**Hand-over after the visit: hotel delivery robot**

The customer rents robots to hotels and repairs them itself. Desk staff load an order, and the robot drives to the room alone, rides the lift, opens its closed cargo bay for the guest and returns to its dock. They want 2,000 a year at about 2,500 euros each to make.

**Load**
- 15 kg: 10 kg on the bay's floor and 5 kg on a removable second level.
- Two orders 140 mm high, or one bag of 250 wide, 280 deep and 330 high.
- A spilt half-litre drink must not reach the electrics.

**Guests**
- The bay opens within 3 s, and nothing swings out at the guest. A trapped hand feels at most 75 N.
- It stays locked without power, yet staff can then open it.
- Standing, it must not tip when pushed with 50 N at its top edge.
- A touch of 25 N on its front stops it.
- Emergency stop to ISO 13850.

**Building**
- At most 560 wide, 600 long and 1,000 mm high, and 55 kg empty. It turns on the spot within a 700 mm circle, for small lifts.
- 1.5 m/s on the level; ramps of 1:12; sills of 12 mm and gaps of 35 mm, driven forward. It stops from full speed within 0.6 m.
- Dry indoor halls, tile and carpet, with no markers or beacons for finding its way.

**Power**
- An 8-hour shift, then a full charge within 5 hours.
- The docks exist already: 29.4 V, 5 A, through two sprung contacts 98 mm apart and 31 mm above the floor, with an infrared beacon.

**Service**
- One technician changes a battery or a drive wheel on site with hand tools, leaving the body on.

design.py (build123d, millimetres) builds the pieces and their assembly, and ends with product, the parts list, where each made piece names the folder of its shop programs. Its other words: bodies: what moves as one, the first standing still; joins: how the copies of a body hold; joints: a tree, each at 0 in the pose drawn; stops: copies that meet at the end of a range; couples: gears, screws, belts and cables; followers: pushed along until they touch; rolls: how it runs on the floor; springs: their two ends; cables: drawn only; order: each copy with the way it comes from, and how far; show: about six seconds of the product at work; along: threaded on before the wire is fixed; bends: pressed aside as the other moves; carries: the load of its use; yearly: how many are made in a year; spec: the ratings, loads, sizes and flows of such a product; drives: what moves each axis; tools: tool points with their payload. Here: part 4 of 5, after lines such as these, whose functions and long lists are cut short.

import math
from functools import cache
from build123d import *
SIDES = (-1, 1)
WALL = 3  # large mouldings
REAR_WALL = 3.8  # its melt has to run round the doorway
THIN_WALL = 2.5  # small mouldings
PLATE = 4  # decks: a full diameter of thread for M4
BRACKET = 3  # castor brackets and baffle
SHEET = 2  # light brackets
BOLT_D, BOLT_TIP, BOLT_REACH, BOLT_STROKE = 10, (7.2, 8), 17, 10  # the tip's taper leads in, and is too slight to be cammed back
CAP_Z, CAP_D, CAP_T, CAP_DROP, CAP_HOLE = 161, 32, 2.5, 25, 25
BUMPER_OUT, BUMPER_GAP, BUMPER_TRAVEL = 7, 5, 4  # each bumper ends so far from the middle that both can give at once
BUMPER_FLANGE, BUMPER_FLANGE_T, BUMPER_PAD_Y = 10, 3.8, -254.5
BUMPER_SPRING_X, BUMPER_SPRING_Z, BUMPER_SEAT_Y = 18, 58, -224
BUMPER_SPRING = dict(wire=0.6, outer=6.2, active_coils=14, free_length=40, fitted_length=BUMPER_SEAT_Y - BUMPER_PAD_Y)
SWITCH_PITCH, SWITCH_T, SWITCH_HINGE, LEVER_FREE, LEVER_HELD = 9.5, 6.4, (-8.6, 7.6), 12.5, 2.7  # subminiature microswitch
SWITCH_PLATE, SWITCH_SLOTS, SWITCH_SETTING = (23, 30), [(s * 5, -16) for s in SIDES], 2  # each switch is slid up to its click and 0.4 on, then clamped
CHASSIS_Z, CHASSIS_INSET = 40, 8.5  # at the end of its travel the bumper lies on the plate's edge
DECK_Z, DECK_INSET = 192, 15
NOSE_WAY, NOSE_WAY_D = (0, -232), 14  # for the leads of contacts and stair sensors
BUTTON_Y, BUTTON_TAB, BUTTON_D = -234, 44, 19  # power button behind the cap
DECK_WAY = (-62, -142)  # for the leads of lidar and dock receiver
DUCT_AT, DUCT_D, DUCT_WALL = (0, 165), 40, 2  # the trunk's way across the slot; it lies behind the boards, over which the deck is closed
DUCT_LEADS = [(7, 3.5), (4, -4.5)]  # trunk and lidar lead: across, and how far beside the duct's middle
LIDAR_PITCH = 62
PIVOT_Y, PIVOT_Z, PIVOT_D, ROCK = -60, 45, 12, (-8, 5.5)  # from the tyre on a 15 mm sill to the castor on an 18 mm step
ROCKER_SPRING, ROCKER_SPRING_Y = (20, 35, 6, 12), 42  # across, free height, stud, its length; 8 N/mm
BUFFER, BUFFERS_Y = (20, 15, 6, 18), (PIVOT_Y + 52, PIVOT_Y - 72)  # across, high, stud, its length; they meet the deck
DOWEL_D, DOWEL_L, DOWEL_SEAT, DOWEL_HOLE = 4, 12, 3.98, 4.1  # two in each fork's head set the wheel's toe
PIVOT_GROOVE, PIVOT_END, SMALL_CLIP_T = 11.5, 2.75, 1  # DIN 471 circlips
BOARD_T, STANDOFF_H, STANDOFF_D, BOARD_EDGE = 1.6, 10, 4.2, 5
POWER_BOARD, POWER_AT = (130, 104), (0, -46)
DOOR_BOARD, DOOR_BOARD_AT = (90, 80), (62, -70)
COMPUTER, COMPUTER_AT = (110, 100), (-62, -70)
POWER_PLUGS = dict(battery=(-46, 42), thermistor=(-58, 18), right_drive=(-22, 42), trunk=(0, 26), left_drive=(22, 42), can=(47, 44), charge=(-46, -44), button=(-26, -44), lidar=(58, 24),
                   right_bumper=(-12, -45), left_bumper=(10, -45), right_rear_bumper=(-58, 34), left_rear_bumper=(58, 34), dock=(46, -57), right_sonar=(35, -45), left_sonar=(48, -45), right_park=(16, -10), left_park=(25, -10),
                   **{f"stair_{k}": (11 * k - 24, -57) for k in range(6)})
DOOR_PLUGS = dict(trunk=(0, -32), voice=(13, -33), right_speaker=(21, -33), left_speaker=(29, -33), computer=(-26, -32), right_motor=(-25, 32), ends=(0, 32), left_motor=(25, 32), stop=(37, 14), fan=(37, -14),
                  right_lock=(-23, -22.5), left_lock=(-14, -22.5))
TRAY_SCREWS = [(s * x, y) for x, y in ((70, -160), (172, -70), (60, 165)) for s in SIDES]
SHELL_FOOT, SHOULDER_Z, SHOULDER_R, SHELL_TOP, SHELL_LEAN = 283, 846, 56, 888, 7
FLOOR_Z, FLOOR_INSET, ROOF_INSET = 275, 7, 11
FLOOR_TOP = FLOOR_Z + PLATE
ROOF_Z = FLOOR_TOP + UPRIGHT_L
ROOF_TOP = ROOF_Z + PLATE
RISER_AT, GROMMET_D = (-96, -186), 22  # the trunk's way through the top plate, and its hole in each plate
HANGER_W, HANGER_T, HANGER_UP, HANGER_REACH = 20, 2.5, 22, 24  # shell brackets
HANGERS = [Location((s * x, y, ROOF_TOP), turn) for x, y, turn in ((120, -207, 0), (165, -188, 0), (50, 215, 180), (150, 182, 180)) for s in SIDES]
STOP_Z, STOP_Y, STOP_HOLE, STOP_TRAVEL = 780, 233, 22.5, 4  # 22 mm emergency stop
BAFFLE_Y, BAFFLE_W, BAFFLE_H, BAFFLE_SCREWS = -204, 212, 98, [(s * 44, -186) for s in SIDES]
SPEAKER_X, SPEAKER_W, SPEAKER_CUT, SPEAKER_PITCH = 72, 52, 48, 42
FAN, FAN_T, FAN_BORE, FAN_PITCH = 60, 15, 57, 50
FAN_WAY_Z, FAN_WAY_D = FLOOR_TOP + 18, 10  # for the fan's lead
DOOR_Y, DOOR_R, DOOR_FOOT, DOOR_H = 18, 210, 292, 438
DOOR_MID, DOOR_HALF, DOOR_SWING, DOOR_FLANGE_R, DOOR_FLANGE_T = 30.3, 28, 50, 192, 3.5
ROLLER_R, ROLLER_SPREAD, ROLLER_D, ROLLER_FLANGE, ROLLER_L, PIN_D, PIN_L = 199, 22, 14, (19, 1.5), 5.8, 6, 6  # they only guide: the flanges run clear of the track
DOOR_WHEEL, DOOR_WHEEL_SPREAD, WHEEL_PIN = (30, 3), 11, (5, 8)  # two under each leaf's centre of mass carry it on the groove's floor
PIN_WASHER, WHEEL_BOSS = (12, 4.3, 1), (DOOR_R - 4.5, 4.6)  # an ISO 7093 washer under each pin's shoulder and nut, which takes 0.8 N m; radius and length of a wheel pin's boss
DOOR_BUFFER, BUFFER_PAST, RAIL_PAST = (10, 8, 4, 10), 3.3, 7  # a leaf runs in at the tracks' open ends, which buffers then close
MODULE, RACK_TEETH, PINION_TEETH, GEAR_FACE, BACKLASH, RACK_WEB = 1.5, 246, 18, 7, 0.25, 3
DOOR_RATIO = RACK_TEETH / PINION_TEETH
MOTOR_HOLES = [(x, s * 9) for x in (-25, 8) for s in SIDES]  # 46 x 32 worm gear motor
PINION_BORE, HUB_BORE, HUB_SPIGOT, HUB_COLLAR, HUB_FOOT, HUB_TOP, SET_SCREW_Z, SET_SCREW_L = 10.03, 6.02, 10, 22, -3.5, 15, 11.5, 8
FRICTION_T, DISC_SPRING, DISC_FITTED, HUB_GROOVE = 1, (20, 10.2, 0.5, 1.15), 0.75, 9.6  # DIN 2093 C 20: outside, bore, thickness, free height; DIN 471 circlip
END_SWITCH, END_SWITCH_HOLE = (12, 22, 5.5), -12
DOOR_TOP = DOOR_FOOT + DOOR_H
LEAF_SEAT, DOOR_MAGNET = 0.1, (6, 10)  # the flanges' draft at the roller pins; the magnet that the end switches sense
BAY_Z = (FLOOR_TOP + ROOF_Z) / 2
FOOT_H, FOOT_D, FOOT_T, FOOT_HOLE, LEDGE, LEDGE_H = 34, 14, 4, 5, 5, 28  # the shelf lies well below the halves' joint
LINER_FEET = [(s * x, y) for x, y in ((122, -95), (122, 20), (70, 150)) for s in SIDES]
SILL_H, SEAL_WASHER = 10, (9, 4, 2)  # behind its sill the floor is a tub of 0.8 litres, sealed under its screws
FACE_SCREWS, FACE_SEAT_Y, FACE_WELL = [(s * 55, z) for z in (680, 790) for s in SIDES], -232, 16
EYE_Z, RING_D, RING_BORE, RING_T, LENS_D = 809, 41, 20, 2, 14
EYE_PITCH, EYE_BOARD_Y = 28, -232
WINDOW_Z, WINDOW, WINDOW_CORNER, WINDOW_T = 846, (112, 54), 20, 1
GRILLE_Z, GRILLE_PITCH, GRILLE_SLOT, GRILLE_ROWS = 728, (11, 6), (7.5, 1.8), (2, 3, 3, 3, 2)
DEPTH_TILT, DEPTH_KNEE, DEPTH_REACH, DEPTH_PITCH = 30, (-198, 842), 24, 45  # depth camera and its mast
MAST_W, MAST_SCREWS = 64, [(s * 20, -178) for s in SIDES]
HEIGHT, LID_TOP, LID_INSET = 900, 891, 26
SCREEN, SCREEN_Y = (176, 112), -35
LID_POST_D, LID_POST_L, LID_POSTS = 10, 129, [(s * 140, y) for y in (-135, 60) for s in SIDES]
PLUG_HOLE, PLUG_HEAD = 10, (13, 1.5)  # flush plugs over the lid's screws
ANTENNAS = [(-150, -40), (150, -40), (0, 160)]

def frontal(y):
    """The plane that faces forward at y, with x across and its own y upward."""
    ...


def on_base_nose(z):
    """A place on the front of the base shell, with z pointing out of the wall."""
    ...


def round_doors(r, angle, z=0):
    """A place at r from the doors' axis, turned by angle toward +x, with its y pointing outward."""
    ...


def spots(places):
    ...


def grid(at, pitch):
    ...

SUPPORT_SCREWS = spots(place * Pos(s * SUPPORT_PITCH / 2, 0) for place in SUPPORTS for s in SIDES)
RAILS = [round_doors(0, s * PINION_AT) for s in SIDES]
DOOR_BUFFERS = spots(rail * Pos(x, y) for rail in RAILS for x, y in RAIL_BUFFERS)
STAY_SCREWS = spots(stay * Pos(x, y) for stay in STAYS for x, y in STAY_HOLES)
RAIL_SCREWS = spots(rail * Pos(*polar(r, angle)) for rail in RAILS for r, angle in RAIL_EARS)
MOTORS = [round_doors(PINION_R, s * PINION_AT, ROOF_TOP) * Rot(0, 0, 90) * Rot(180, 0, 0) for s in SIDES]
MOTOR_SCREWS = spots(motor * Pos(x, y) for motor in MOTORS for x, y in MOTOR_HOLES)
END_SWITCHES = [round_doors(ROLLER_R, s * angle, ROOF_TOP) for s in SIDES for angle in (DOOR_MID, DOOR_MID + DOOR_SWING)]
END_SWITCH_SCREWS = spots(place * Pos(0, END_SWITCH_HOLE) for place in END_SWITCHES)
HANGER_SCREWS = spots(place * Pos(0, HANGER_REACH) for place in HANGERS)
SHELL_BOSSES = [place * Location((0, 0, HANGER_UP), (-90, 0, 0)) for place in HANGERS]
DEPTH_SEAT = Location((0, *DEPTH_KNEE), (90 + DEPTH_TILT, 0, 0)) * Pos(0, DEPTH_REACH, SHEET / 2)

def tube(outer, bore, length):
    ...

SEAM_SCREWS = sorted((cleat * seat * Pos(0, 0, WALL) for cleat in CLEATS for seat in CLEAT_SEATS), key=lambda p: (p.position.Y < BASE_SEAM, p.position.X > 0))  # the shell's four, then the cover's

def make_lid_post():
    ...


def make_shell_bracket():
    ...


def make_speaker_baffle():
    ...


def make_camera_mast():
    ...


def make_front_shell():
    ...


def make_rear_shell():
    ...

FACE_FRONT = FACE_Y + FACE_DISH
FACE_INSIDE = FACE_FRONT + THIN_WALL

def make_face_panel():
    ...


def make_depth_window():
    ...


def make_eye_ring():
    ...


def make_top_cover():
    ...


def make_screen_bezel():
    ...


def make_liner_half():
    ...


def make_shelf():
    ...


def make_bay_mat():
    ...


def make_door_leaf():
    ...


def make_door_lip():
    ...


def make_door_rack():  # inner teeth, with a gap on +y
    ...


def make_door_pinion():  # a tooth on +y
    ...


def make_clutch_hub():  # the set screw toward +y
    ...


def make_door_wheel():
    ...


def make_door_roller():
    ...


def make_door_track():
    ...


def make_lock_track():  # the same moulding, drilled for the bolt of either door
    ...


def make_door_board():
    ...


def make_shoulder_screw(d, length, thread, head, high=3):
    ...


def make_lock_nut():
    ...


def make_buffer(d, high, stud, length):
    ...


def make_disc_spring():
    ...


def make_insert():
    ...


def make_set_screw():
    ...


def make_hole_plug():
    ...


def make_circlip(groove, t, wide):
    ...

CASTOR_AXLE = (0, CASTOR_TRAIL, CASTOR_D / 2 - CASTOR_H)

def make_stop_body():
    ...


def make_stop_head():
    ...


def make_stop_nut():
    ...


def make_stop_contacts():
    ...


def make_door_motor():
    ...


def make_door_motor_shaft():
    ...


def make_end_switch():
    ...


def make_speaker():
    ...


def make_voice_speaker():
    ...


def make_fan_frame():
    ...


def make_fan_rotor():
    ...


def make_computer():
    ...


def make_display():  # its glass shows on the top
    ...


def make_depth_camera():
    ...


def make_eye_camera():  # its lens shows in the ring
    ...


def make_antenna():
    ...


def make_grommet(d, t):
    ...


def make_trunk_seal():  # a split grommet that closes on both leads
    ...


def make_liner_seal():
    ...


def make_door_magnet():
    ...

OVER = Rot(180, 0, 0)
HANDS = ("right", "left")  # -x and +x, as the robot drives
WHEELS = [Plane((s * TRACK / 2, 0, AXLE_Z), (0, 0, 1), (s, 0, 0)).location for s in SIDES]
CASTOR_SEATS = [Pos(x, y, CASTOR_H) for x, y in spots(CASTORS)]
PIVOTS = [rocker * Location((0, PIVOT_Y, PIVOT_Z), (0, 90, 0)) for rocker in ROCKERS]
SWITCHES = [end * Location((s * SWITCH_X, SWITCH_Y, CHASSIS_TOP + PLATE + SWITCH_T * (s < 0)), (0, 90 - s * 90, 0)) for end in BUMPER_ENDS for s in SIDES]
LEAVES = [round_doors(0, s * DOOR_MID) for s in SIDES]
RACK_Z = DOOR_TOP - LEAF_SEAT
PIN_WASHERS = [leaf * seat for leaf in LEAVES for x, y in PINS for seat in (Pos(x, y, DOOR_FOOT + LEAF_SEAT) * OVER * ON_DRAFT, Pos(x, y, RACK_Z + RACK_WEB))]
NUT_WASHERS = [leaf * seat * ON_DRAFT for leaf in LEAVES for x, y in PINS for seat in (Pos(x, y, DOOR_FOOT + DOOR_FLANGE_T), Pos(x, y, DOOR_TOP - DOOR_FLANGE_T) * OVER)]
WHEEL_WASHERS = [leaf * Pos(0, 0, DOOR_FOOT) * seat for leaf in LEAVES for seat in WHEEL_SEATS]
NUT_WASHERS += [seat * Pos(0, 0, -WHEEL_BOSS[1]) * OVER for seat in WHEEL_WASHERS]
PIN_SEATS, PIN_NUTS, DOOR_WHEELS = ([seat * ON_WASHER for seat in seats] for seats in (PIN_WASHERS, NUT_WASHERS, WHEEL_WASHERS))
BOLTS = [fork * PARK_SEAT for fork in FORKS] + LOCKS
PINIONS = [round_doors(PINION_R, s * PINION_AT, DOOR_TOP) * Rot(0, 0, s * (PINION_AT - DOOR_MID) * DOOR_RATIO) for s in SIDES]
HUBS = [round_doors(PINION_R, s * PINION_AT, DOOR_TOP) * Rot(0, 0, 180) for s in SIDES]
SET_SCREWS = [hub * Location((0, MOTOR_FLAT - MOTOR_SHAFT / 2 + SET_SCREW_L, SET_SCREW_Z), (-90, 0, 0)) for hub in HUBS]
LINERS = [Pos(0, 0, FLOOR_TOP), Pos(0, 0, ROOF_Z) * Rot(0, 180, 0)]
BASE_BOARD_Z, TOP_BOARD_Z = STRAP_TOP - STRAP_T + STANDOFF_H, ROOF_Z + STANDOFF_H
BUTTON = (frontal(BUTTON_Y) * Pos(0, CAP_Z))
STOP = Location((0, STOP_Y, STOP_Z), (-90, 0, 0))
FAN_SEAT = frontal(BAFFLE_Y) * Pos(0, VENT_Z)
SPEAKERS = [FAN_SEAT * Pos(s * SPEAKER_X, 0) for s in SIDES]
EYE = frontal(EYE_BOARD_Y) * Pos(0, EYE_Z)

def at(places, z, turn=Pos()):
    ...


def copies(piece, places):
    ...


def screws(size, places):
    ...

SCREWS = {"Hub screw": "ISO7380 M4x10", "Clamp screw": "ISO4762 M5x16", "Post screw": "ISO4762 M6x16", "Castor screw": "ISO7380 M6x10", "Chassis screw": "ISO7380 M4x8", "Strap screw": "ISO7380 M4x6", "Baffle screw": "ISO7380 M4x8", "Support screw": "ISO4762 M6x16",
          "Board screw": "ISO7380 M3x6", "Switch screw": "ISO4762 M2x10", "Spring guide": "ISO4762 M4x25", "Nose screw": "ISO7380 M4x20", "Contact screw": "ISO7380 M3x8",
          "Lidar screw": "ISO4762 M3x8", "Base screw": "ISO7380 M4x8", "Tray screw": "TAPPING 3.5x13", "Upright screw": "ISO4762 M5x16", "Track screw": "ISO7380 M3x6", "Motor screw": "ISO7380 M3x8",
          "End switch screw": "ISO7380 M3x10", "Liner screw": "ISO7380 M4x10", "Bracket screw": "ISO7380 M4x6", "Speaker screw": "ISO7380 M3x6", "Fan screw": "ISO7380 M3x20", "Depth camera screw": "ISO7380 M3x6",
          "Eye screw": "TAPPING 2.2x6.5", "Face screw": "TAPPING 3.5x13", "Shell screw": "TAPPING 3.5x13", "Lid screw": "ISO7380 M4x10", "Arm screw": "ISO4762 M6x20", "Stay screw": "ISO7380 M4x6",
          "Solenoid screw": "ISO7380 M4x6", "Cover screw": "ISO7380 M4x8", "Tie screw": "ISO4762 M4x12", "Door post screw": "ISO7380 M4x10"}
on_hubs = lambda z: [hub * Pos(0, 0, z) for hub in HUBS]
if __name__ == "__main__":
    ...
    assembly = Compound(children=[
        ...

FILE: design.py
        *screws(SCREWS["Stay screw"], at(STAY_SCREWS, FLOOR_TOP + SHEET) + at(STAY_SCREWS, ROOF_Z - SHEET, OVER)),  # Stay screw
        *copies(make_door_track(), [Pos(0, 0, FLOOR_TOP) * rail for rail in RAILS]),  # Door track
        *copies(make_lock_track(), [Pos(0, 0, ROOF_Z) * rail * Rot(0, 180, 0) for rail in RAILS]),  # Lock track
        *screws(SCREWS["Track screw"], at(RAIL_SCREWS, FLOOR_TOP + THIN_WALL) + at(RAIL_SCREWS, ROOF_Z - THIN_WALL, OVER)),  # Track screw
        *copies(make_buffer(*DOOR_BUFFER), at(DOOR_BUFFERS, FLOOR_TOP + THIN_WALL) + at(DOOR_BUFFERS, ROOF_Z - THIN_WALL, OVER)),  # Door buffer
        *copies(make_door_leaf(), [leaf * Pos(0, 0, DOOR_FOOT) for leaf in LEAVES]),  # Door leaf
        *copies(make_door_lip(), [round_doors(DOOR_R - WALL / 2, s * (DOOR_MID - DOOR_HALF), DOOR_FOOT + 4) * Rot(0, 0, 90 + s * 90) for s in SIDES]),  # Door lip
        *copies(make_door_rack(), [leaf * Pos(0, 0, RACK_Z) for leaf in LEAVES]),  # Door rack
        *copies(make_door_magnet(), [leaf * Pos(0, ROLLER_R, RACK_Z + RACK_WEB - 1) for leaf in LEAVES]),  # Door magnet
        *copies(tube(*PIN_WASHER), PIN_WASHERS + WHEEL_WASHERS + NUT_WASHERS),  # Pin washer
        *copies(make_shoulder_screw(PIN_D, PIN_L, 14, 10, 2), PIN_SEATS),  # Roller pin
        *copies(make_door_roller(), [seat * Pos(0, 0, LEAF_SEAT) for seat in PIN_SEATS]),  # Door roller
        *copies(make_lock_nut(), PIN_NUTS),  # Roller nut
        *copies(make_shoulder_screw(*WHEEL_PIN, 12, 9), DOOR_WHEELS),  # Wheel pin
        *copies(make_door_wheel(), [seat * Pos(0, 0, WHEEL_PIN[1] - 0.1) * OVER for seat in DOOR_WHEELS]),  # Door wheel
        *copies(make_door_motor(), MOTORS),  # Door motor
        *copies(make_door_motor_shaft(), [hub * OVER for hub in on_hubs(ROOF_TOP - DOOR_TOP)]),  # Door motor shaft
        *copies(make_door_pinion(), PINIONS),  # Door pinion
        *copies(make_clutch_hub(), HUBS),  # Clutch hub
        *copies(tube(HUB_COLLAR, HUB_SPIGOT + 0.5, FRICTION_T), on_hubs(GEAR_FACE)),  # Friction washer
        *copies(make_disc_spring(), on_hubs(-DISC_FITTED)),  # Disc spring
        *copies(make_circlip(HUB_GROOVE, SMALL_CLIP_T, 1.5), on_hubs(-DISC_FITTED - SMALL_CLIP_T)),  # Clutch clip
        *copies(make_set_screw(), SET_SCREWS),  # Pinion screw
        *screws(SCREWS["Motor screw"], at(MOTOR_SCREWS, ROOF_Z, OVER)),  # Motor screw
        *copies(make_end_switch(), END_SWITCHES),  # End switch
        *screws(SCREWS["End switch screw"], at(END_SWITCH_SCREWS, ROOF_TOP + END_SWITCH[2])),  # End switch screw
        *copies(make_liner_half(), LINERS),  # Liner half
        Pos(0, 0, BAY_Z) * make_liner_seal(),  # Liner seal-1
        *copies(tube(*SEAL_WASHER), at(LINER_FEET, FLOOR_TOP + FOOT_T)),  # Liner washer
        *screws(SCREWS["Liner screw"], at(LINER_FEET, FLOOR_TOP + FOOT_T + SEAL_WASHER[2]) + at(LINER_FEET, ROOF_TOP)),  # Liner screw
        *copies(make_insert(), at(LINER_FEET, ROOF_Z)),  # Liner insert
        Pos(0, 0, FLOOR_TOP + FOOT_H + WALL) * make_bay_mat(),  # Bay mat-1
        Pos(0, 0, BAY_Z - LEDGE_H) * make_shelf(),  # Shelf-1
        Pos(0, 0, FLOOR_TOP) * make_speaker_baffle(),  # Speaker baffle-1
        *copies(make_speaker(), SPEAKERS),  # Speaker
        *screws(SCREWS["Speaker screw"], [speaker * seat for speaker in SPEAKERS for seat in at(grid((0, 0), (SPEAKER_PITCH, SPEAKER_PITCH)), 1.5)]),  # Speaker screw
        FAN_SEAT * make_fan_frame(),  # Fan frame-1
        FAN_SEAT * make_fan_rotor(),  # Fan rotor-1
        *screws(SCREWS["Fan screw"], [FAN_SEAT * seat for seat in at(grid((0, 0), (FAN_PITCH, FAN_PITCH)), FAN_T)]),  # Fan screw
        *copies(make_grommet(GROMMET_D, PLATE), [Pos(s * RISER_AT[0], RISER_AT[1], ROOF_Z) for s in SIDES] + [Pos(*DECK_WAY, DECK_Z)]),  # Grommet
        *copies(make_trunk_seal(), [Pos(*DUCT_AT, z) for z in (DECK_Z, FLOOR_Z)]),  # Trunk seal
        Pos(*NOSE_WAY, CHASSIS_Z) * make_grommet(NOSE_WAY_D, PLATE),  # Chassis grommet-1
        frontal(BAFFLE_Y + BRACKET) * Pos(0, FAN_WAY_Z) * make_grommet(FAN_WAY_D, BRACKET),  # Baffle grommet-1
        Pos(*COMPUTER_AT, TOP_BOARD_Z) * make_computer(),  # Computer-1
        Pos(*DOOR_BOARD_AT, TOP_BOARD_Z) * make_door_board(),  # Door board-1
        Pos(0, 0, ROOF_TOP) * make_camera_mast(),  # Camera mast-1
        DEPTH_SEAT * make_depth_camera(),  # Depth camera-1
        *screws(SCREWS["Depth camera screw"], [DEPTH_SEAT * Pos(s * DEPTH_PITCH / 2, 0, -SHEET) * OVER for s in SIDES]),  # Depth camera screw
        *copies(make_shell_bracket(), HANGERS),  # Shell bracket
        *screws(SCREWS["Baffle screw"], at(BAFFLE_SCREWS, FLOOR_TOP + BRACKET)),  # Baffle screw
        *screws(SCREWS["Bracket screw"], at(MAST_SCREWS, ROOF_TOP + SHEET) + at(HANGER_SCREWS, ROOF_TOP + HANGER_T)),  # Bracket screw
        *screws(SCREWS["Shell screw"], [boss * Pos(0, 0, HANGER_T) for boss in SHELL_BOSSES]),  # Shell screw
        Pos() * make_front_shell(),  # Front shell-1
        Pos() * make_face_panel(),  # Face panel-1
        frontal(FACE_FRONT + WINDOW_T) * Pos(0, WINDOW_Z) * make_depth_window(),  # Depth window-1

        frontal(FACE_FRONT + WINDOW_T) * Pos(0, EYE_Z) * make_eye_ring(),  # Eye ring-1
        EYE * make_eye_camera(),  # Eye camera-1
        *screws(SCREWS["Eye screw"], [EYE * seat for seat in at(grid((0, 0), (EYE_PITCH, EYE_PITCH)), -BOARD_T, OVER)]),  # Eye screw
        frontal(FACE_INSIDE) * Pos(0, GRILLE_Z) * make_voice_speaker(),  # Voice speaker-1
        *screws(SCREWS["Face screw"], [frontal(FACE_SEAT_Y + WALL) * seat for seat in at(FACE_SCREWS, 0, OVER)]),  # Face screw
        Pos() * make_rear_shell(),  # Rear shell-1
        STOP * make_stop_body(),  # Stop button-1
        STOP * make_stop_head(),  # Stop button head-1
        STOP * Pos(0, 0, -REAR_WALL - 6) * make_stop_nut(),  # Stop button nut-1
        STOP * Pos(0, 0, -13) * make_stop_contacts(),  # Stop button contacts-1
        *copies(make_lid_post(), at(LID_POSTS, ROOF_TOP)),  # Lid post
        Pos() * make_top_cover(),  # Top cover-1
        *screws(SCREWS["Lid screw"], at(LID_POSTS, ROOF_Z, OVER) + at(LID_POSTS, ROOF_TOP + LID_POST_L + WALL)),  # Lid screw
        *copies(make_antenna(), at(ANTENNAS, SHELL_TOP)),  # Antenna
        Pos() * make_screen_bezel(),  # Screen bezel-1
        *copies(make_hole_plug(), at(LID_POSTS, HEIGHT - PLUG_HEAD[1])),  # Lid plug
        Pos(0, SCREEN_Y, HEIGHT - THIN_WALL) * make_display(),  # Display-1
    ])


# ---------------------------------------------------------------- product

def named(piece, *numbers):
    return [f"{piece}-{n}" for n in numbers]


def run(piece, first, last):
    return named(piece, *range(first, last + 1))


def xyz(place):
    return [round(v, 3) for v in (place.position if isinstance(place, Location) else place)]


def way(place, sign=1):
    return xyz(Plane(place).z_dir * sign)


def made(name, material, finish, threads=(), **words):
    return {name: {"folder": name.lower().replace(" ", "_"), "material": material, "finish": finish, **({"threads": list(threads)} if threads else {}), **words}}


def bought(name, what, material, finish, grams, threads=()):
    return {name: {"bought": what, "material": material, "finish": finish, "grams": grams, **({"threads": list(threads)} if threads else {})}}


def thread(male, d, pitch, x, y, z0, z1):
    return {"male": male, "d": d, "pitch": pitch, "from": [x, y, z0], "to": [x, y, z1]}


WHITE, BLACK, DARK = "#ecebea plastic", "#121214 plastic", "black paint"
HUB_MOTOR = "frameless outer-rotor brushless motor 124 x 22, 27 slots, 30 poles, 24 V, 5 N m at 8 A, 12 N m at 19 A, Hall sensors"
ENCODER = "magnetic ring encoder 44 mm, 4096 steps, 5 V"
CASTOR = "swivel castor, top plate 60 x 60, 75 x 25 polyurethane on ball bearings, 24 trail, 75 kg"
MICROSWITCH = "snap-action lever switch 19.8 x 10.2 x 6.4 with solder tags, 5 A"
POWER_BUTTON = "latching steel push switch for a 19 mm hole, with lead, 5 A"
STOP_BUTTON = "low mushroom emergency stop switch for a 22 mm hole, 28 high, twist to release, two NC contacts"
DOOR_MOTOR = "brushed motor with worm gearbox, 12 V 0.3 A, 60 rpm, 0.28 N m, 1.5 N m at most, 6 mm D shaft, with a two-channel Hall encoder"
AXIAL_FAN = "axial fan with brushless motor 60 x 60 x 15, 12 V 1.6 W, 28 m3/h"
SHOT_BOLT = "shot-bolt solenoid actuator, 12 V 6 W, continuous duty, 10 mm bolt thrown by its spring, stroke 10, with release knob"

PIECES = {
    **made("Chassis plate", "mild steel S235", DARK), **made("Deck plate", "mild steel S235", DARK), **made("Castor bracket", "mild steel S235", "zinc steel"),
    **made("Deck post", "aluminium 6061-T6", "aluminium"), **made("Pivot pin", "steel C45", "blackened steel"), **made("Lid post", "aluminium 6061-T6", "aluminium"),
    **made("Axle", "steel C45", "blackened steel"), **made("Motor drum", "aluminium A380", "aluminium"), **made("Motor cover", "aluminium A380", "aluminium"), **made("Tyre", "rubber NR", "black rubber"),
    **made("Wheel carrier", "aluminium 6061-T6", "aluminium"), **made("Axle clamp", "mild steel S235", "zinc steel"), **made("Pivot fork", "aluminium 6061-T6", "aluminium"), **made("Castor arm", "mild steel S235", "zinc steel"),
    **made("Fork tie", "mild steel S235", "zinc steel"), **made("Cover bracket", "mild steel S235", "zinc steel"), **made("Base cover", "ABS V0", WHITE), **made("Lock track", "PBT-GF30", "#2c2c2e plastic"),
    **made("Switch plate", "mild steel S235", "zinc steel"), **made("Bumper spring", "stainless steel 304", "stainless steel"),
    **made("Battery tray", "mild steel S235", DARK), **made("Battery pad", "foam", "dark grey foam"), **made("Battery strap", "steel DC01", "zinc steel"),
    **made("Power board", "FR4", "green"), **made("Wheel driver", "FR4", "green"), **made("Door board", "FR4", "green"),
    **made("Bumper carrier", "ABS", "#3a3b40 plastic"), **made("Bumper strip", "rubber EPDM", "#3a3b40 rubber"), **made("Bumper bracket", "mild steel S235", "zinc steel"),
    **made("Contact carrier", "PC-ABS V0", "#d8d8d8 plastic"), **made("Charge contact", "brass C260", "nickel"),
    **made("Slot support", "aluminium 6063-T6", "#e4e4e0 paint"), **made("Cable duct", "aluminium 6063-T6", "aluminium"),
    **made("Base shell", "ABS V0", WHITE), **made("Switch cap", "silicone", "#f4f2f0 rubber"), **made("Body tray", "ABS V0", WHITE),
    **made("Floor plate", "aluminium 5052-H32", "aluminium"), **made("Top plate", "aluminium 5052-H32", "aluminium"), **made("Upright", "aluminium 6063-T6", "aluminium"), **made("Door post", "aluminium 6061-T6", "aluminium"),
    **made("Door track", "PBT-GF30", "#2c2c2e plastic"), **made("Door leaf", "ABS", WHITE), **made("Door lip", "rubber EPDM", "#9a9a9a rubber"), **made("Door rack", "PBT-GF30", "#2c2c2e plastic"),
    **made("Door roller", "acetal (POM)", "white plastic"), **made("Door wheel", "acetal (POM)", "white plastic"), **made("Door pinion", "brass C360", "brass"),
    **made("Clutch hub", "free-cutting steel 11SMnPb30", "blackened steel"), **made("Side stay", "steel DC01", "zinc steel"),
    **made("Liner half", "ABS", "#b9bcc0 plastic"), **made("Bay mat", "rubber EPDM", "#55585c rubber"), **made("Shelf", "ABS", "#b9bcc0 plastic"),
    **made("Speaker baffle", "steel DC01", "zinc steel"), **made("Camera mast", "steel DC01", "zinc steel"), **made("Shell bracket", "steel DC01", "zinc steel"),
    **made("Front shell", "ABS", WHITE), **made("Rear shell", "ABS", WHITE), **made("Face panel", "PC-ABS", "#1c1c1e plastic"),
    **made("Depth window", "PC", "#060608 plastic"), **made("Eye ring", "PC", "#2f9be0 plastic"), **made("Top cover", "PC-ABS", "#1c1c1e plastic"), **made("Screen bezel", "PC-ABS", BLACK),
    **{name: {"bought": size} for name, size in SCREWS.items()},
    "Contact nut": {"bought": "ISO4032 M3"}, "Roller nut": {"bought": "ISO10511 M4"}, "Standoff": {"bought": f"STANDOFF M3x{STANDOFF_H}"}, "Door magnet": {"bought": "MAGNET 6x10"},
    "Liner insert": {"bought": "INSERT M4x4"}, "Castor nut": {"bought": "CLINCH M6"}, "Pinion screw": {"bought": f"ISO4026 M4x{SET_SCREW_L}"},
    "Fork dowel": {"bought": f"ISO2338 {DOWEL_D}x{DOWEL_L}"},
    "Cover bearing inner ring": {"bought": "BEARING 6003"}, "Cover bearing outer ring": {"bought": "BEARING 6003"}, "Drum bearing inner ring": {"bought": "BEARING 6002"}, "Drum bearing outer ring": {"bought": "BEARING 6002"},
    **bought("Stator", HUB_MOTOR, "electrical steel and copper", "copper", 1150), **bought("Magnet ring", HUB_MOTOR, "steel and neodymium", "nickel", 430),
    **bought("Encoder reader", ENCODER, "FR4", "green", 8), **bought("Encoder ring", ENCODER, "bonded ferrite", "black", 5),
    "Circlip": {"bought": "external circlip DIN 471 20 x 1.2", "material": "spring steel", "finish": "blackened steel", "grams": 1.3, "flexible": True},
    "Pivot clip": {"bought": "external circlip DIN 471 12 x 1", "material": "spring steel", "finish": "blackened steel", "grams": 0.5, "flexible": True},
    "Clutch clip": {"bought": "external circlip DIN 471 10 x 1", "material": "spring steel", "finish": "blackened steel", "grams": 0.4, "flexible": True},
    "Disc spring": {"bought": "disc spring DIN 2093 C, 20 x 10.2 x 0.5, 254 N", "material": "spring steel 51CrV4", "finish": "blackened steel", "grams": 0.91, "flexible": True},
    **bought("Friction washer", "clutch friction washer 10.5 x 22 x 1, friction 0.35", "phenolic friction lining", "brown", 0.6),
    **bought("Rocker buffer", "rubber buffer with stud 20 x 15, M6 x 18", "rubber on steel", "black rubber", 12, [thread(True, 6, 1, 0, 0, 0, -BUFFER[3])]),
    **bought("Rocker spring", "cellular polyurethane buffer with stud 20 x 35, M6 x 12, 8 N/mm", "polyurethane foam", "#d8c27a foam", 11, [thread(True, 6, 1, 0, 0, 0, -ROCKER_SPRING[3])]),
    **bought("Bolt solenoid", SHOT_BOLT, "zinc steel and copper", "zinc steel", 95), **bought("Shot bolt", SHOT_BOLT, "nickel steel", "nickel", 23),
    **bought("Pin washer", "large washer ISO7093 M4, 12 x 1", "mild steel", "zinc steel", 0.77),
    **bought("Liner seal", "T-section sealing strip 12 x 4.2, EPDM, cut to length", "rubber EPDM", "#9a9a9a rubber", 22), **bought("Edge guard", "L-section edge trim 7.5 x 5.5, EPDM, cut to length", "rubber EPDM", "black rubber", 2),
    **bought("Trunk seal", "split sealing grommet for a 22 mm hole in 4 mm, for leads of 7 and 4 mm, EPDM", "rubber EPDM", "black rubber", 3.5),
    **bought("Door buffer", "rubber buffer with stud 10 x 8, M4 x 10", "rubber on steel", "black rubber", 2, [thread(True, 4, 0.7, 0, 0, 0, -DOOR_BUFFER[3])]),
    **bought("Liner washer", "sealing washer M4, 9 across, stainless with a bonded EPDM face", "stainless steel", "stainless steel", 0.4),
    **bought("Shaft seal", "rotary shaft seal 17 x 30 x 7, type A, nbr", "rubber", "black rubber", 7.4),
    **bought("Lead bush", "rubber cable bush for a 10 mm bore", "rubber", "black rubber", 0.5), **bought("Collar bush", "rubber cable bush for a 9 mm bore", "rubber", "black rubber", 0.3),
    **bought("Wave washer", "wave washer 15 x 20 x 0.2, 1.5 high when free, 60 N", "spring steel", "blackened steel", 0.3),
    **bought("Bush", "flanged plain bush 12 x 14 x 12, flange 20, plastic", "filled pa6 with solid lubricant", "dark grey plastic", 1),
    **bought("Castor plate", CASTOR, "zinc steel", "zinc steel", 90), **bought("Castor fork", CASTOR, "zinc steel", "zinc steel", 150), **bought("Castor wheel", CASTOR, "polyurethane", "grey", 100),
    **bought("Battery", "lithium-ion battery pack 7S 25.2 V 15 Ah, 40 A, with protection board, fuse and thermistor", "cells in a V0 case", "blue plastic", 3000),
    **bought("Bumper pin", "shoulder screw 5 x 4, M4, 12.9", "alloy steel 12.9", "blackened steel", 2.4, [thread(True, 4, 0.7, 0, 0, 0, -5)]),
    **bought("Roller pin", "low-head shoulder screw 6 x 6, M4 x 14, 12.9", "alloy steel 12.9", "blackened steel", 3.8, [thread(True, 4, 0.7, 0, 0, 0, -14)]),
    **bought("Wheel pin", "shoulder screw 5 x 8, M4 x 12, 12.9", "alloy steel 12.9", "blackened steel", 3.7, [thread(True, 4, 0.7, 0, 0, 0, -12)]),
    **bought("Bumper switch", MICROSWITCH, "pbt", "black plastic", 1.6), **bought("Bumper switch lever", MICROSWITCH, "stainless steel 301", "stainless steel", 0.16),
    **bought("Stair sensor", "time-of-flight distance sensor 5 V 0.1 W", "pc", "black plastic", 1), **bought("Dock receiver", "infrared docking receiver with two eyes, 5 V", "pc", "#8c8884 plastic", 9),
    **bought("Sonar", "ultrasonic range sensor 16 mm in a rubber sleeve, 5 V 0.2 W", "rubber", "black rubber", 10),
    **bought("Lidar", "2D lidar, 25 m, with a 12 V 3 W supply lead and a USB data lead", "pc", "#0c0c0e plastic", 220, [thread(False, 3, 0.5, x, y, 0, 4) for x, y in grid((0, 0), (LIDAR_PITCH, LIDAR_PITCH))]),
    **bought("Power button", POWER_BUTTON, "stainless steel", "stainless steel", 18, [thread(True, BUTTON_D, 1, 0, 0, 0, -20)]), **bought("Power button cap", POWER_BUTTON, "stainless steel", "stainless steel", 3),
    **bought("Power button nut", POWER_BUTTON, "nickel brass", "nickel", 3, [thread(False, BUTTON_D, 1, 0, 0, 0, 3)]),
    **bought("Stop button", STOP_BUTTON, "pa6", "yellow plastic", 14, [thread(True, 22, 1.5, 0, 0, -13, -0.5)]), **bought("Stop button head", STOP_BUTTON, "pa6", "red plastic", 9),
    **bought("Stop button nut", STOP_BUTTON, "pa6", "grey plastic", 4, [thread(False, 22, 1.5, 0, 0, 0, 6)]), **bought("Stop button contacts", STOP_BUTTON, "pa6", "grey plastic", 28),
    **bought("Door motor", DOOR_MOTOR, "zinc alloy", "zinc alloy", 147, [thread(False, 3, 0.5, x, y, 0, -5) for x, y in MOTOR_HOLES]), **bought("Door motor shaft", DOOR_MOTOR, "steel", "steel", 8.6),
    **bought("End switch", "Hall proximity switch 5 V, 4 mT, flange case", "pbt", "black plastic", 3),
    **bought("Speaker", "square-frame loudspeaker 52 mm, 4 ohm 5 W", "zinc steel", "black", 106), **bought("Voice speaker", "flat loudspeaker 36 mm, 8 ohm 0.5 W", "zinc steel", "black", 9),
    **bought("Fan frame", AXIAL_FAN, "pbt, glass-filled", "black plastic", 24), **bought("Fan rotor", AXIAL_FAN, "pbt, glass-filled", "dark grey plastic", 17),
    **bought("Grommet", "rubber grommet for a 22 mm hole in 4 mm", "rubber", "black rubber", 2),
    **bought("Chassis grommet", "rubber grommet for a 14 mm hole in 4 mm", "rubber", "black rubber", 1), **bought("Baffle grommet", "rubber grommet for a 10 mm hole in 3 mm", "rubber", "black rubber", 0.5),
    **bought("Lid plug", "hole plug 10 mm, flat head 13, panel 0.8 to 3.2", "pa66", "black plastic", 0.48),
    **bought("Computer", "embedded navigation computer with heat sink, inertial unit, Wi-Fi and 4G, 12 V 15 W", "FR4 and aluminium", "dark grey", 320),
    **bought("Display", "8 inch touch display module, 5 V 3 W", "glass", "#c4d4f6", 210), **bought("Antenna", "self-adhesive film antenna", "polyimide", "black", 1),
    **bought("Depth camera", "stereo depth camera 90 x 25 x 25, USB 5 V 2 W", "aluminium", "dark grey", 75, [thread(False, 3, 0.5, s * DEPTH_PITCH / 2, 0, 0, 5) for s in SIDES]),
    **bought("Eye camera", "wide-angle board camera with M12 lens, USB 5 V 1 W", "FR4 and glass", "#5a4c48", 14),
}

X, Y, Z, RIGHT, FRONT, BELOW = [1, 0, 0], [0, 1, 0], [0, 0, 1], [-1, 0, 0], [0, -1, 0], [0, 0, -1]
BODIES, JOINTS, JOINS, STOPS, COUPLES, SPRINGS, DRIVES = {"frame": ["Chassis plate-1"]}, [], [], [], [], [], []


def joint(name, kind, on, members, place, axis, **words):
    """A joint, and the body of the same name that it moves."""
    BODIES[name] = members
    JOINTS.append({"name": name, "type": kind, "on": on, "moves": name, "at": xyz(place), "axis": axis, **words})


def each(n, *pieces):
    return [f"{piece}-{n}" for piece in pieces]


for n, (s, hand) in enumerate(zip(SIDES, HANDS), 1):
    pair, rocker, wheel, door = (2 * n - 1, 2 * n), f"{hand} suspension", f"{hand} wheel", f"{hand} door"
    park, lock = f"{hand} parking bolt", f"{hand} door lock"
    for bolt, k in ((park, n), (lock, n + 2)):
        joint(bolt, "slide", "frame", [f"Shot bolt-{k}"], BOLTS[k - 1], way(BOLTS[k - 1], -1), range=[0, BOLT_STROKE])
        DRIVES.append({"joint": bolt, "by": each(k, "Bolt solenoid", "Shot bolt"), "rated": 2, "peak": 2, "speed": 200, "brake": False})
    joint(rocker, "hinge", "frame", each(n, "Wheel carrier", "Rocker spring", "Castor arm", "Castor plate", "Axle clamp", "Axle", "Lead bush", "Collar bush", "Wave washer", "Stator", "Circlip", "Encoder reader", "Cover bearing inner ring", "Drum bearing inner ring")
          + [screw for kind in ("Clamp screw", "Arm screw", "Castor screw") for screw in run(kind, 4 * n - 3, 4 * n)] + named("Bush", *pair) + named("Rocker buffer", *pair),
          PIVOTS[n - 1], [-1, 0, 0], range=list(ROCK), after={park: BOLT_STROKE})  # the floor under tyre and castor sets its angle
    joint(wheel, "hinge", rocker, each(n, "Motor drum", "Motor cover", "Tyre", "Magnet ring", "Encoder ring", "Shaft seal", "Cover bearing outer ring", "Drum bearing outer ring") + run("Hub screw", 6 * n - 5, 6 * n), WHEELS[n - 1], X)
    STOPS += [{"joint": rocker, "at": end, "between": [f"Rocker buffer-{k}", "Deck plate-1"]} for end, k in zip(ROCK, pair)]
    DRIVES.append({"joint": wheel, "by": each(n, "Stator", "Magnet ring"), "rated": 5, "peak": 12, "speed": 1010, "brake": False})
    JOINS += [[*each(n, a, b), how] for a, b, how in (
        ("Stator", "Axle", "press"), ("Lead bush", "Axle", "press"), ("Collar bush", "Axle", "press"), ("Circlip", "Axle", "snap"), ("Cover bearing outer ring", "Motor cover", "press"), ("Shaft seal", "Motor cover", "press"),
        ("Drum bearing outer ring", "Motor drum", "press"), ("Magnet ring", "Motor drum", "glue"), ("Encoder ring", "Motor drum", "glue"), ("Encoder reader", "Stator", "glue"), ("Tyre", "Motor drum", "glue"),
        ("Clutch clip", "Clutch hub", "snap"), ("Door lip", "Door leaf", "glue"), ("Door magnet", "Door rack", "glue"), ("Bumper strip", "Bumper carrier", "glue"))]
    JOINS += [[f"Bush-{k}", f"Wheel carrier-{n}", "press"] for k in pair] + [[f"Pivot clip-{k}", f"Pivot pin-{n}", "snap"] for k in pair] + [[f"Fork dowel-{k}", f"Pivot fork-{n}", "press"] for k in pair]
    JOINS += [[f"Sonar-{n}", "Base cover-1", "snap"], [f"Stair sensor-{n}", "Contact carrier-1", "glue"]] + [[f"Stair sensor-{n + k}", "Chassis plate-1", "glue"] for k in (2, 4)]
    pins = range(4 * n - 3, 4 * n + 1)
    nuts = (*pins, *(k + 8 for k in pair))
    joint(door, "hinge", "frame", each(n, "Door leaf", "Door lip", "Door rack", "Door magnet") + named("Roller pin", *pins) + named("Roller nut", *nuts) + named("Wheel pin", *pair)
          + named("Pin washer", *nuts, *(k + 12 for k in nuts)), (0, DOOR_Y, BAY_Z), [0, 0, -s], range=[0, DOOR_SWING], after={lock: BOLT_STROKE})
    joint(f"{door} pinion", "hinge", "frame", each(n, "Door pinion", "Clutch hub", "Friction washer", "Disc spring", "Clutch clip", "Pinion screw", "Door motor shaft"), PINIONS[n - 1], [0, 0, -s])
    for k in pins:
        joint(f"door roller {k}", "hinge", door, [f"Door roller-{k}"], PIN_SEATS[k - 1], Z)
    for k in pair:
        joint(f"door wheel {k}", "hinge", door, [f"Door wheel-{k}"], DOOR_WHEELS[k - 1], way(DOOR_WHEELS[k - 1]))
    STOPS += [{"joint": door, "at": end, "between": [f"Door roller-{2 * k - 1}", f"Door buffer-{k}"]} for end, k in zip((0, DOOR_SWING)[::s], pair)]
    COUPLES.append({"follows": f"{door} pinion", "drive": door, "ratio": DOOR_RATIO, "between": each(n, "Door pinion", "Door rack")})
    DRIVES.append({"joint": door, "by": each(n, "Door motor", "Door motor shaft"), "rated": 3.4, "peak": 3.8, "speed": 24, "brake": True})  # the worm holds an unlocked leaf, up to the clutch's slip; the driver limits the edge to 18 N
    joint(f"{hand} bumper switch", "hinge", "frame", [f"Bumper switch lever-{n}"], SWITCHES[n - 1] * Pos(*SWITCH_HINGE, SWITCH_T / 2), way(SWITCHES[n - 1], -1), range=[LEVER_HELD - LEVER_FREE, 1.2])
    for k, turn, bumper in ((n, 1, "bumper"), (n + 2, -1, "rear bumper")):
        SPRINGS.append({"copy": f"Bumper spring-{k}", "from": ["frame", [turn * s * BUMPER_SPRING_X, turn * BUMPER_SEAT_Y, BUMPER_SPRING_Z]], "to": [bumper, [turn * s * BUMPER_SPRING_X, turn * BUMPER_PAD_Y, BUMPER_SPRING_Z]]})
for n, seat in enumerate(CASTOR_SEATS, 1):
    joint(f"castor {n}", "hinge", f"{HANDS[n - 1]} suspension" if n <= 2 else "frame", [f"Castor fork-{n}"], seat, Z)
    joint(f"castor wheel {n}", "hinge", f"castor {n}", [f"Castor wheel-{n}"], seat * Pos(*CASTOR_AXLE), X)
joint("bumper", "slide", "frame", each(1, "Bumper carrier", "Bumper strip"), (0, BUMPER_PAD_Y, BUMPER_SPRING_Z), Y, range=[0, BUMPER_TRAVEL])
joint("rear bumper", "slide", "frame", each(2, "Bumper carrier", "Bumper strip"), (0, -BUMPER_PAD_Y, BUMPER_SPRING_Z), FRONT, range=[0, BUMPER_TRAVEL])
for n in (3, 4):  # a rear lever is free to swing once its bumper has given
    joint(f"rear bumper switch {n - 2}", "hinge", "frame", [f"Bumper switch lever-{n}"], SWITCHES[n - 1] * Pos(*SWITCH_HINGE, SWITCH_T / 2), way(SWITCHES[n - 1], -1), range=[LEVER_HELD - LEVER_FREE, 1.2], after={"rear bumper": BUMPER_TRAVEL})
joint("fan", "hinge", "frame", ["Fan rotor-1"], FAN_SEAT, Y)
joint("power button", "slide", "frame", ["Power button cap-1"], BUTTON, Y, range=[0, 2])
joint("stop button", "slide", "frame", ["Stop button head-1"], STOP, FRONT, range=[0, STOP_TRAVEL])
STOPS += [{"joint": "bumper", "at": end, "between": ["Bumper carrier-1", stop]} for end, stop in ((0, "Bumper pin-1"), (BUMPER_TRAVEL, "Chassis plate-1"))]
STOPS += [{"joint": "rear bumper", "at": end, "between": ["Bumper carrier-2", stop]} for end, stop in ((0, "Bumper pin-5"), (BUMPER_TRAVEL, "Chassis plate-1"))]
DRIVES.append({"joint": "fan", "by": ["Fan frame-1", "Fan rotor-1"], "rated": 0.002, "peak": 0.003, "speed": 25200, "brake": False})
JOINS += [[nut, f"Castor bracket-{k // 4 + 1}", "press"] for k, nut in enumerate(run("Castor nut", 1, 8))]
JOINS += [[standoff, "Battery strap-1", "press"] for standoff in run("Standoff", 1, 13)] + [[standoff, "Top plate-1", "press"] for standoff in run("Standoff", 14, 21)]
JOINS += [[plug, "Screen bezel-1", "snap"] for plug in run("Lid plug", 1, 4)] + [["Trunk seal-1", "Deck plate-1", "snap"], ["Trunk seal-2", "Floor plate-1", "snap"]]
JOINS += [[insert, "Liner half-2", "press"] for insert in run("Liner insert", 1, 6)]
JOINS += [[antenna, "Top cover-1", "glue"] for antenna in run("Antenna", 1, 3)] + [["Switch cap-1", "Base cover-1", "snap"], ["Shelf-1", "Liner half-1", "rests"], ["Bay mat-1", "Liner half-1", "rests"]]
JOINS += [[*each(1, a, b), "glue"] for a, b in (("Battery pad", "Battery strap"), ("Dock receiver", "Base cover"), ("Depth window", "Face panel"), ("Eye ring", "Face panel"), ("Voice speaker", "Face panel"),
                                                ("Display", "Screen bezel"), ("Screen bezel", "Top cover"), ("Liner seal", "Liner half"), ("Edge guard", "Chassis plate"))]


def put(names, toward=Z, travel=40):
    return {"put": [names] if isinstance(names, str) else names, "from": toward, "travel": travel}


def group(name, *steps):
    return {"group": name, "steps": list(steps)}


def first(*names):
    return {"put": list(names)}


def drive_unit(n):
    """A hub motor, built aside and clamped into its carrier from below."""
    out, back = [SIDES[n - 1], 0, 0], [-SIDES[n - 1], 0, 0]
    motor = group(f"motor {n}", first(f"Axle-{n}"), put(f"Collar bush-{n}", BELOW, 10), put(f"Stator-{n}", out), put(f"Circlip-{n}", out, 20), put(f"Wave washer-{n}", out, 15), put(f"Encoder reader-{n}", out),
                  group(f"cover {n}", first(f"Motor cover-{n}"), put(each(n, "Cover bearing inner ring", "Cover bearing outer ring"), out, 20), put(f"Shaft seal-{n}", back, 15)), put(f"@cover {n}", back, 80),
                  group(f"drum {n}", first(f"Motor drum-{n}"), put(each(n, "Drum bearing inner ring", "Drum bearing outer ring"), back, 50), put(f"Encoder ring-{n}", back), put(f"Magnet ring-{n}", back), put(f"Tyre-{n}", out, 55)),
                  put(f"@drum {n}", out, 60), put(run("Hub screw", 6 * n - 5, 6 * n), back, 15), put(f"Lead bush-{n}", back, 15))
    return [motor, put(f"@motor {n}", BELOW, 150), put(f"Axle clamp-{n}", BELOW, 50), put(run("Clamp screw", 4 * n - 3, 4 * n), BELOW, 55)]


def castor_steps(n):
    """A castor from below; its screws go up beside the fork."""
    screws_ = [{"put": named("Castor screw", k, k + 2), "path": [[0, 0, -12], [10 * s, 0, 0], [0, 0, -100]]} for k, s in enumerate(SIDES, 4 * n - 3)]
    return [put(each(n, "Castor plate", "Castor fork", "Castor wheel"), BELOW, 60), *screws_]


def rocker_unit(n):
    """A rocker with its castor, pinned into its fork on the bench and hung under the deck."""
    inside, (a, b) = [-SIDES[n - 1], 0, 0], (2 * n - 1, 2 * n)
    carrier = group(f"carrier {n}", first(f"Wheel carrier-{n}"), put(f"Bush-{a}", RIGHT, 20), put(f"Bush-{b}", X, 20), put(f"Castor arm-{n}", BELOW), put(run("Arm screw", 4 * n - 3, 4 * n), BELOW, 25))
    return [group(f"rocker {n}", first(f"Pivot fork-{n}"), put(named("Fork dowel", a, b), Z, 15), carrier, put(f"@carrier {n}", BELOW, 150), put(f"Pivot pin-{n}", X, 70),
                  put(f"Pivot clip-{a}", RIGHT, 10), put(f"Pivot clip-{b}", X, 10), put(named("Rocker buffer", a, b), Z, 45), put(f"Rocker spring-{n}", BELOW, 20),
                  put(each(n, "Bolt solenoid", "Shot bolt"), inside, 30), put(named("Solenoid screw", a, b), inside), *castor_steps(n)), put(f"@rocker {n}", BELOW)]


def tie_steps(n):
    """A fork's tie, brought in through the tray's opening."""
    path = [[-60 * SIDES[n - 1], 0, 0], [0, 0, -70]]
    return [{"put": [f"Fork tie-{n}"], "path": path}, {"put": run("Tie screw", 4 * n - 3, 4 * n), "path": path}, put(run("Chassis screw", 3 * n + 18, 3 * n + 20), BELOW, 12)]


def switch_unit(n):
    """A bumper switch on its plate: set down with its lever free, and slid back onto the bumper's finger."""
    out, screw = (-1, 2 * n + 7) if n < 3 else (1, 2 * n + 25)  # front or rear
    return [group(f"switch {n}", first(f"Switch plate-{n}"), put(each(n, "Bumper switch", "Bumper switch lever"), Z, 15), put(run("Switch screw", 2 * n - 1, 2 * n), Z, 15)),
            {"put": [f"@switch {n}"], "path": [[0, 2 * out * SWITCH_SETTING, 0], [0, 0, 40]]}, put(run("Chassis screw", screw, screw + 1), Z, 12)]


def clutch_unit(n):
    """A pinion on its slip clutch, pushed onto the motor's shaft while the leaf is rocked into mesh."""
    return [group(f"clutch {n}", first(f"Clutch hub-{n}"), *[put(part, BELOW, 15) for part in each(n, "Friction washer", "Door pinion", "Disc spring", "Clutch clip")]),
            put(f"@clutch {n}", BELOW, 25), put(f"Pinion screw-{n}", way(SET_SCREWS[n - 1]), 12)]


def door_unit(n):
    """A door leaf with its rack, rollers and wheels, built aside and run into both tracks from their front ends."""
    low, high = (4 * n - 3, 4 * n - 1), (4 * n - 2, 4 * n)
    stack = (("Pin washer", 8, 1), ("Door wheel", 0, 1), ("Wheel pin", 0, 1), ("Pin washer", 20, -1), ("Roller nut", 8, -1))
    wheels = [put(f"{piece}-{k + later}", way(DOOR_WHEELS[k - 1], sign), 25) for k in (2 * n - 1, 2 * n) for piece, later, sign in stack]
    stack = (("Pin washer", 0, 1), ("Door roller", 0, 1), ("Roller pin", 0, 1), ("Pin washer", 12, -1), ("Roller nut", 0, -1))
    rollers = [put([f"{piece}-{k + later}" for k in pins], [0, 0, up * sign], 25) for pins, up in ((high, 1), (low, -1)) for piece, later, sign in stack]
    leaf = group(f"door {n}", first(f"Door leaf-{n}"), put(f"Door lip-{n}", [-SIDES[n - 1], 0, 0], 10), put(f"Door rack-{n}", Z, 15), put(f"Door magnet-{n}", Z, 15), *rollers, *wheels)
    return [leaf, {**put(f"@door {n}", FRONT, 100), "turn": {"at": [0, DOOR_Y, BAY_Z], "axis": [0, 0, -SIDES[n - 1]], "angle": 180 - DOOR_MID}}]


def into_floor(piece, start, places):
    """Screws that go down through the floor plate, brought in between the front uprights."""
    return [{"put": [f"{piece}-{k}"], "path": [[0, 0, 40], [-x, -y, 0], [0, -280, 0]]} for k, (x, y) in enumerate(places, start)]


def body_frame():
    """Floor, uprights and roof with the doors between them, built on the bench; the tray goes on last."""
    roof = group("roof", first("Top plate-1"), put(run("Standoff", 14, 21), BELOW, 15), put(run("Grommet", 1, 2), Z, 10),
                 *[put(each(n, "Door motor", "Door motor shaft")) for n in (1, 2)], put(run("Motor screw", 1, 8), BELOW, 12), put(run("Lock track", 1, 2), BELOW), put(run("Track screw", 7, 12), BELOW, 12),
                 put(named("Door buffer", 6, 7), BELOW, 25), put(run("End switch", 1, 4)), put(run("End switch screw", 1, 4), Z, 12), put(run("Lid post", 1, 4)), put(run("Lid screw", 1, 4), BELOW, 15))
    sides = []
    for n, s in enumerate(SIDES, 1):
        inside = lambda names, up: {"put": names, "path": [[0, 0, 25 * up], [0, -220, 0]]}
        outside = lambda names, up: {"put": names, "path": [[0, 0, 12 * up], [60 * s, 0, 0]]}
        sides += [*door_unit(n), inside([f"Door buffer-{3 * n - 2}"], 1), inside([f"Door buffer-{3 * n + 2}"], -1), *clutch_unit(n),
                  put(each(n + 2, "Bolt solenoid", "Shot bolt")), put(run("Solenoid screw", 2 * n + 3, 2 * n + 4)),
                  put(f"Side stay-{n}", [s, 0, 0], 60), outside(run("Stay screw", 2 * n - 1, 2 * n), 1), outside(run("Stay screw", 2 * n + 3, 2 * n + 4), -1)]
    return group("body frame", first("Floor plate-1"), put("Trunk seal-2", Z, 10), put(run("Upright", 1, 4)), put(run("Upright screw", 1, 4), BELOW, 20), put(run("Door track", 1, 2)), put(run("Track screw", 1, 6), Z, 12),
                 put(named("Door buffer", 2, 3), Z, 25), put(run("Door post", 1, 2)), put(run("Door post screw", 1, 2), BELOW, 15),
                 roof, put("@roof"), put(run("Upright screw", 5, 8), Z, 20), put(run("Door post screw", 3, 4), Z, 15), *sides, put("Body tray-1", BELOW), *into_floor("Tray screw", 1, TRAY_SCREWS))


ORDER = [
    first("Chassis plate-1"), put("Chassis grommet-1", Z, 10), put(run("Deck post", 1, 6)), put(run("Post screw", 1, 6), BELOW, 20),
    put(run("Stair sensor", 3, 6), Z, 12), put("Edge guard-1", Z, 10),
    group("bumper", first("Bumper carrier-1"), put("Bumper strip-1", FRONT, 280)), put("@bumper", BELOW), put(run("Bumper pin", 1, 4), BELOW, 15),
    # The springs come down at their free length behind the bumper's pad, and their bracket is pushed forward and screwed down.
    group("spring seat", first("Bumper bracket-1"), put(run("Spring guide", 1, 2), Y, 30), put(run("Bumper spring", 1, 2), FRONT)),
    {"put": ["@spring seat"], "path": [[0, BUMPER_SPRING["free_length"] - BUMPER_SPRING["fitted_length"] + 1, 0], [0, 0, 40]]}, put(run("Chassis screw", 19, 20), Z, 12), *switch_unit(1), *switch_unit(2),
    group("rear bumper", first("Bumper carrier-2"), put("Bumper strip-2", Y, 280)), put("@rear bumper", BELOW), put(run("Bumper pin", 5, 8), BELOW, 15),
    group("rear spring seat", first("Bumper bracket-2"), put(run("Spring guide", 3, 4), FRONT, 30), put(run("Bumper spring", 3, 4), Y)),
    {"put": ["@rear spring seat"], "path": [[0, BUMPER_SPRING["fitted_length"] - BUMPER_SPRING["free_length"] - 1, 0], [0, 0, 40]]}, put(run("Chassis screw", 35, 36), Z, 12), *switch_unit(3), *switch_unit(4),
    group("nose", first("Contact carrier-1"), put(run("Charge contact", 1, 2), BELOW, 15), put(run("Contact screw", 1, 4), BELOW, 12), put(run("Contact nut", 1, 4), Z, 12), put(run("Stair sensor", 1, 2), Z, 12)),
    put("@nose", BELOW, 20), put(run("Nose screw", 1, 2), BELOW, 25),
    group("deck", first("Deck plate-1"), put(["Grommet-3", "Trunk seal-1"], Z, 10), put(["Power button-1", "Power button cap-1"], FRONT), put("Power button nut-1", Y), put(run("Slot support", 1, 4)), put(run("Support screw", 1, 8), BELOW, 20),
          put("Lidar-1"), put(run("Lidar screw", 1, 4), BELOW, 12), put(run("Cover bracket", 1, 2), BELOW), put(run("Chassis screw", 27, 30), BELOW, 12),
          *rocker_unit(1), *rocker_unit(2), put(run("Post screw", 13, 16), Z, 20),
          *[step for n in (1, 2) for step in (group(f"hat {n}", first(f"Castor bracket-{n}"), put(run("Castor nut", 4 * n - 3, 4 * n), Z, 10)), put(f"@hat {n}", BELOW))], put(run("Chassis screw", 1, 8), BELOW, 12)),
    put("@deck", Z, 200), put(run("Post screw", 7, 12), Z, 20), *tie_steps(1), *tie_steps(2), *castor_steps(3), *castor_steps(4), *drive_unit(1), *drive_unit(2),
    put("Base shell-1", Z, 220), put(run("Base screw", 1, 4), Z, 45), put("Cable duct-1", Z, 90),
    group("pack", first("Battery tray-1"), put("Battery-1"),
          group("strap", first("Battery strap-1"), put(run("Standoff", 1, 13), BELOW, 15), put("Battery pad-1", BELOW, 90)), put("@strap", Z, 90), put(run("Strap screw", 1, 4), Z, 12),
          put(["Power board-1", *run("Wheel driver", 1, 2)]), put(run("Board screw", 1, 13), Z, 12)),
    put("@pack", BELOW, 130), put(run("Chassis screw", 13, 18), BELOW, 12),
    body_frame(), put("@body frame"), *into_floor("Support screw", 9, SUPPORT_SCREWS),
    {"put": ["Liner half-1"], "path": [[0, 0, 15], [0, -470, 0]]}, *[{"put": run(piece, 1, 6), "path": [[0, 0, 260], [0, -420, 0]]} for piece in ("Liner washer", "Liner screw")],
    {"put": ["Bay mat-1"], "path": [[0, 0, 215], [0, -420, 0]]}, {"put": ["Shelf-1"], "path": [[0, 0, 35], [0, -420, 0]]}, {"put": ["Liner seal-1"], "path": [[0, 0, 15], [0, -420, 0]]},
    group("ceiling", first("Liner half-2"), put(run("Liner insert", 1, 6), Z, 10)), put("@ceiling", FRONT, 420), put(run("Liner screw", 7, 12), Z, 15),
    group("baffle", first("Speaker baffle-1"), put("Baffle grommet-1", FRONT, 10)), put("@baffle"), {"put": run("Baffle screw", 1, 2), "path": [[0, 0, 120], [0, -90, 0]]}, put(run("Speaker", 1, 2), FRONT), put(run("Speaker screw", 1, 8), FRONT, 12), put(["Fan frame-1", "Fan rotor-1"], FRONT), put(run("Fan screw", 1, 4), FRONT, 25),
    put(["Computer-1", "Door board-1"]), put(run("Board screw", 14, 21), Z, 12),
    put("Camera mast-1"), put(run("Bracket screw", 1, 2), Z, 12), put("Depth camera-1", way(DEPTH_SEAT)), put(run("Depth camera screw", 1, 2), way(DEPTH_SEAT, -1), 12),
    group("front", first("Front shell-1"),
          group("face", first("Face panel-1"), put(["Depth window-1", "Eye ring-1"], FRONT, 10), put(["Eye camera-1", "Voice speaker-1"], Y, 50), put(run("Eye screw", 1, 4), Y, 12)),
          put("@face", FRONT, 50), put(run("Face screw", 1, 4), Y, 45), put(run("Shell bracket", 1, 4), Y), put(run("Shell screw", 1, 4), Y, 18)),
    {"put": ["@front"], "path": [[0, 0, 9], [0, -280, 0]]}, put(run("Bracket screw", 3, 4), Z, 12),
    *[{"put": [f"Bracket screw-{k}"], "path": [[0, 0, 15], [-15 * s, 0, 0], [0, 0, 140]]} for k, s in enumerate(SIDES, 5)],
    group("back", first("Rear shell-1"), put(["Stop button-1", "Stop button head-1"], Y, 20), put("Stop button nut-1", FRONT, 15), put("Stop button contacts-1", FRONT, 15),
          put(run("Shell bracket", 5, 8), FRONT), put(run("Shell screw", 5, 8), FRONT, 18)),
    {"put": ["@back"], "path": [[0, 0, 9], [0, 280, 0]]}, put(run("Bracket screw", 7, 10), Z, 12),
    group("lid", first("Top cover-1"), put(run("Antenna", 1, 3), BELOW, 15), group("screen", first("Screen bezel-1"), put("Display-1", BELOW, 15)), put("@screen")),
    put("@lid"), put(run("Lid screw", 5, 8), Z, 35), put(run("Lid plug", 1, 4), Z, 15),
    group("base cover", first("Base cover-1"), put("Dock receiver-1", BELOW, 180), put("Sonar-1", RIGHT), put("Sonar-2", X), put("Switch cap-1", way(on_base_nose(CAP_Z)), 15)),
    put("@base cover", FRONT, 220), *[put(f"Cover screw-{k}", way(place), 15) for k, place in enumerate(SEAM_SCREWS, 1)],
]


def cable(d, *corners, finish="black rubber", carried=("frame", 0)):
    """A cable along straight runs, bent at 3.3 diameters; carried names the body that holds its first points, and their number."""
    spots_ = [Vector(corner) for corner in corners]
    runs = [(b - a).normalized() for a, b in zip(spots_, spots_[1:])]
    points = [(spots_[0], runs[0])]
    for corner, before, after in zip(spots_[1:], runs, runs[1:]):
        back = 3.3 * d * math.tan(math.radians(before.get_angle(after)) / 2)
        points += [(corner - before * back, before), (corner + after * back, after)]
    points.append((spots_[-1], runs[-1]))
    return {"d": d, "finish": finish, "through": [[carried[0] if k < carried[1] else "frame", xyz(p), xyz(t)] for k, (p, t) in enumerate(points)]}

def socket(board, plugs, name, z, pin=0):
    """From height z straight down into a board's socket, pin to the side of its middle."""
    (x, y), = spots([board * Pos(plugs[name]) * Pos(pin, 0)])
    return (x, y, z), (x, y, (TOP_BOARD_Z if plugs is DOOR_PLUGS else BASE_BOARD_Z) + BOARD_T)


def power(name, z, pin=0):
    return socket(Pos(POWER_AT), POWER_PLUGS, name, z, pin)


def door_board(name, z, pin=0):
    return socket(Pos(DOOR_BOARD_AT), DOOR_PLUGS, name, z, pin)


def computer(column, row, z):
    """From height z down into one of the computer's sockets."""
    x, y = COMPUTER_AT[0] + (column - 1.5) * 20, COMPUTER_AT[1] + row * (COMPUTER[1] / 2 - 6)
    return (x, y, z), (x, y, TOP_BOARD_Z + BOARD_T + 14)


def riser(side, dx, dy, low, high):
    """Up behind the front shell, and through a grommet of the top plate."""
    return [(side * -RISER_AT[0] + dx, RISER_AT[1] + dy, z) for z in (low, high)]


def duct(lead, side, z):
    """From height z under the deck through a drip loop, up the duct, and over a hump down onto the floor plate, so that nothing runs along the lead to the boards."""
    (d, x), y = DUCT_LEADS[lead], DUCT_AT[1]
    return [(side * 50, y - 25, z), (side * 50, y - 25, z - 8 * d), (x, y, z - 8 * d), (x, y, FLOOR_TOP + 4.5 * d), (side * 35, 50, UNDER_BAY)]


def local(place, *points):
    return [xyz(place * Pos(*point)) for point in points]


# Electrics
#   Battery rail  25.2 V from the pack (own protection and fuse; its thermistor has a plug of its own), 40 A peak
#   Charging      the dock's 29.4 V, 5 A comes in at the contacts through a 7.5 A fuse, a shunt and an ideal diode (0.07 W); the controller reads the contacts' voltage and the current
#   Drive rails   25.2 V, 19 A peak for each wheel, behind a 20 A fuse and a relay on the power board. A rail is charged through 33 ohm before its relay closes, and is read back, which finds a welded contact;
#                 each driver measures it, stops regenerating above 30 V, and has a 1.5 kW suppressor across it
#   12 V, 5 A     converter on the power board, with 30 uF of ceramic at its inlet, started by the power button: computer with display and cameras, lidar (own socket and fuse), fan, relay coils,
#                 the wheel drivers' logic and gates, doors, and the shot bolts (one pair at a time: 1 A to draw, then pulsed down to a third)
#   5 V, 1 A      regulators on each board: controllers, Hall sensors, wheel encoders, sonars, stair sensors, dock receiver, end switches, amplifier; their signals go to 5 V tolerant pins
#   Hub motors    a three-phase MOSFET bridge each on the wheel drivers, its three shunts read both ways; three 1.5 mm2 PTFE wires and a lead for Hall sensors and encoder through the axle
#   Stop button   one NC contact feeds both drive relays' coils, the precharge, the parking bolts and, by wire, each wheel driver's brake gate; the other feeds the doors. Each is read by another board,
#                 and either stops everything
#   Braking       two monostable relays on each wheel driver short the windings through their rest contacts after a stop, a reset or the loss of the 12 V, without the program. There is no friction brake:
#                 switched off, the robot can be pushed slowly, and laden it creeps down a 1:12 ramp at about 0.2 m/s
#   Shot bolts    a switch with a flyback diode on the power board draws both parking bolts for a journey, and one on the door board draws both locks while the doors move. Unpowered, all four are thrown
#   Door motors   an H-bridge with a shunt each on the door board, limited to 0.3 A (18 N at the edge); a rise in current or a lag of the encoder reverses the leaf. Two Hall switches a door set the
#                 encoder's count, and only that count, with the leaf on its buffer, means shut. Without power, staff pull a lock's knob under the lid and push the leaf open, through its clutch
#   Stairs        the depth camera sees the floor from 0.5 m ahead on, and a stop from 1.5 m/s takes 0.5 m at a friction of 0.46; six sensors under the rim guard docking, turning and backing, at 0.3 m/s
#   Inputs        bumper switches (closed at rest, so that a bump or a broken lead stops it), stair sensors, sonars and dock receiver on the power board, each on its own plug; end switches on the door board
#   Data          CAN joins computer, door board, power board and wheel drivers; lidar, cameras and display are on the computer's USB
# The leads end in keyed plugs, are tied to the frame and are potted in the axles; those to the tray, the lid and the shells have 150 mm to spare. They are drawn bare and taut
RED, GREY, UNDER_BAY = "red plastic", "grey plastic", FLOOR_TOP + 5
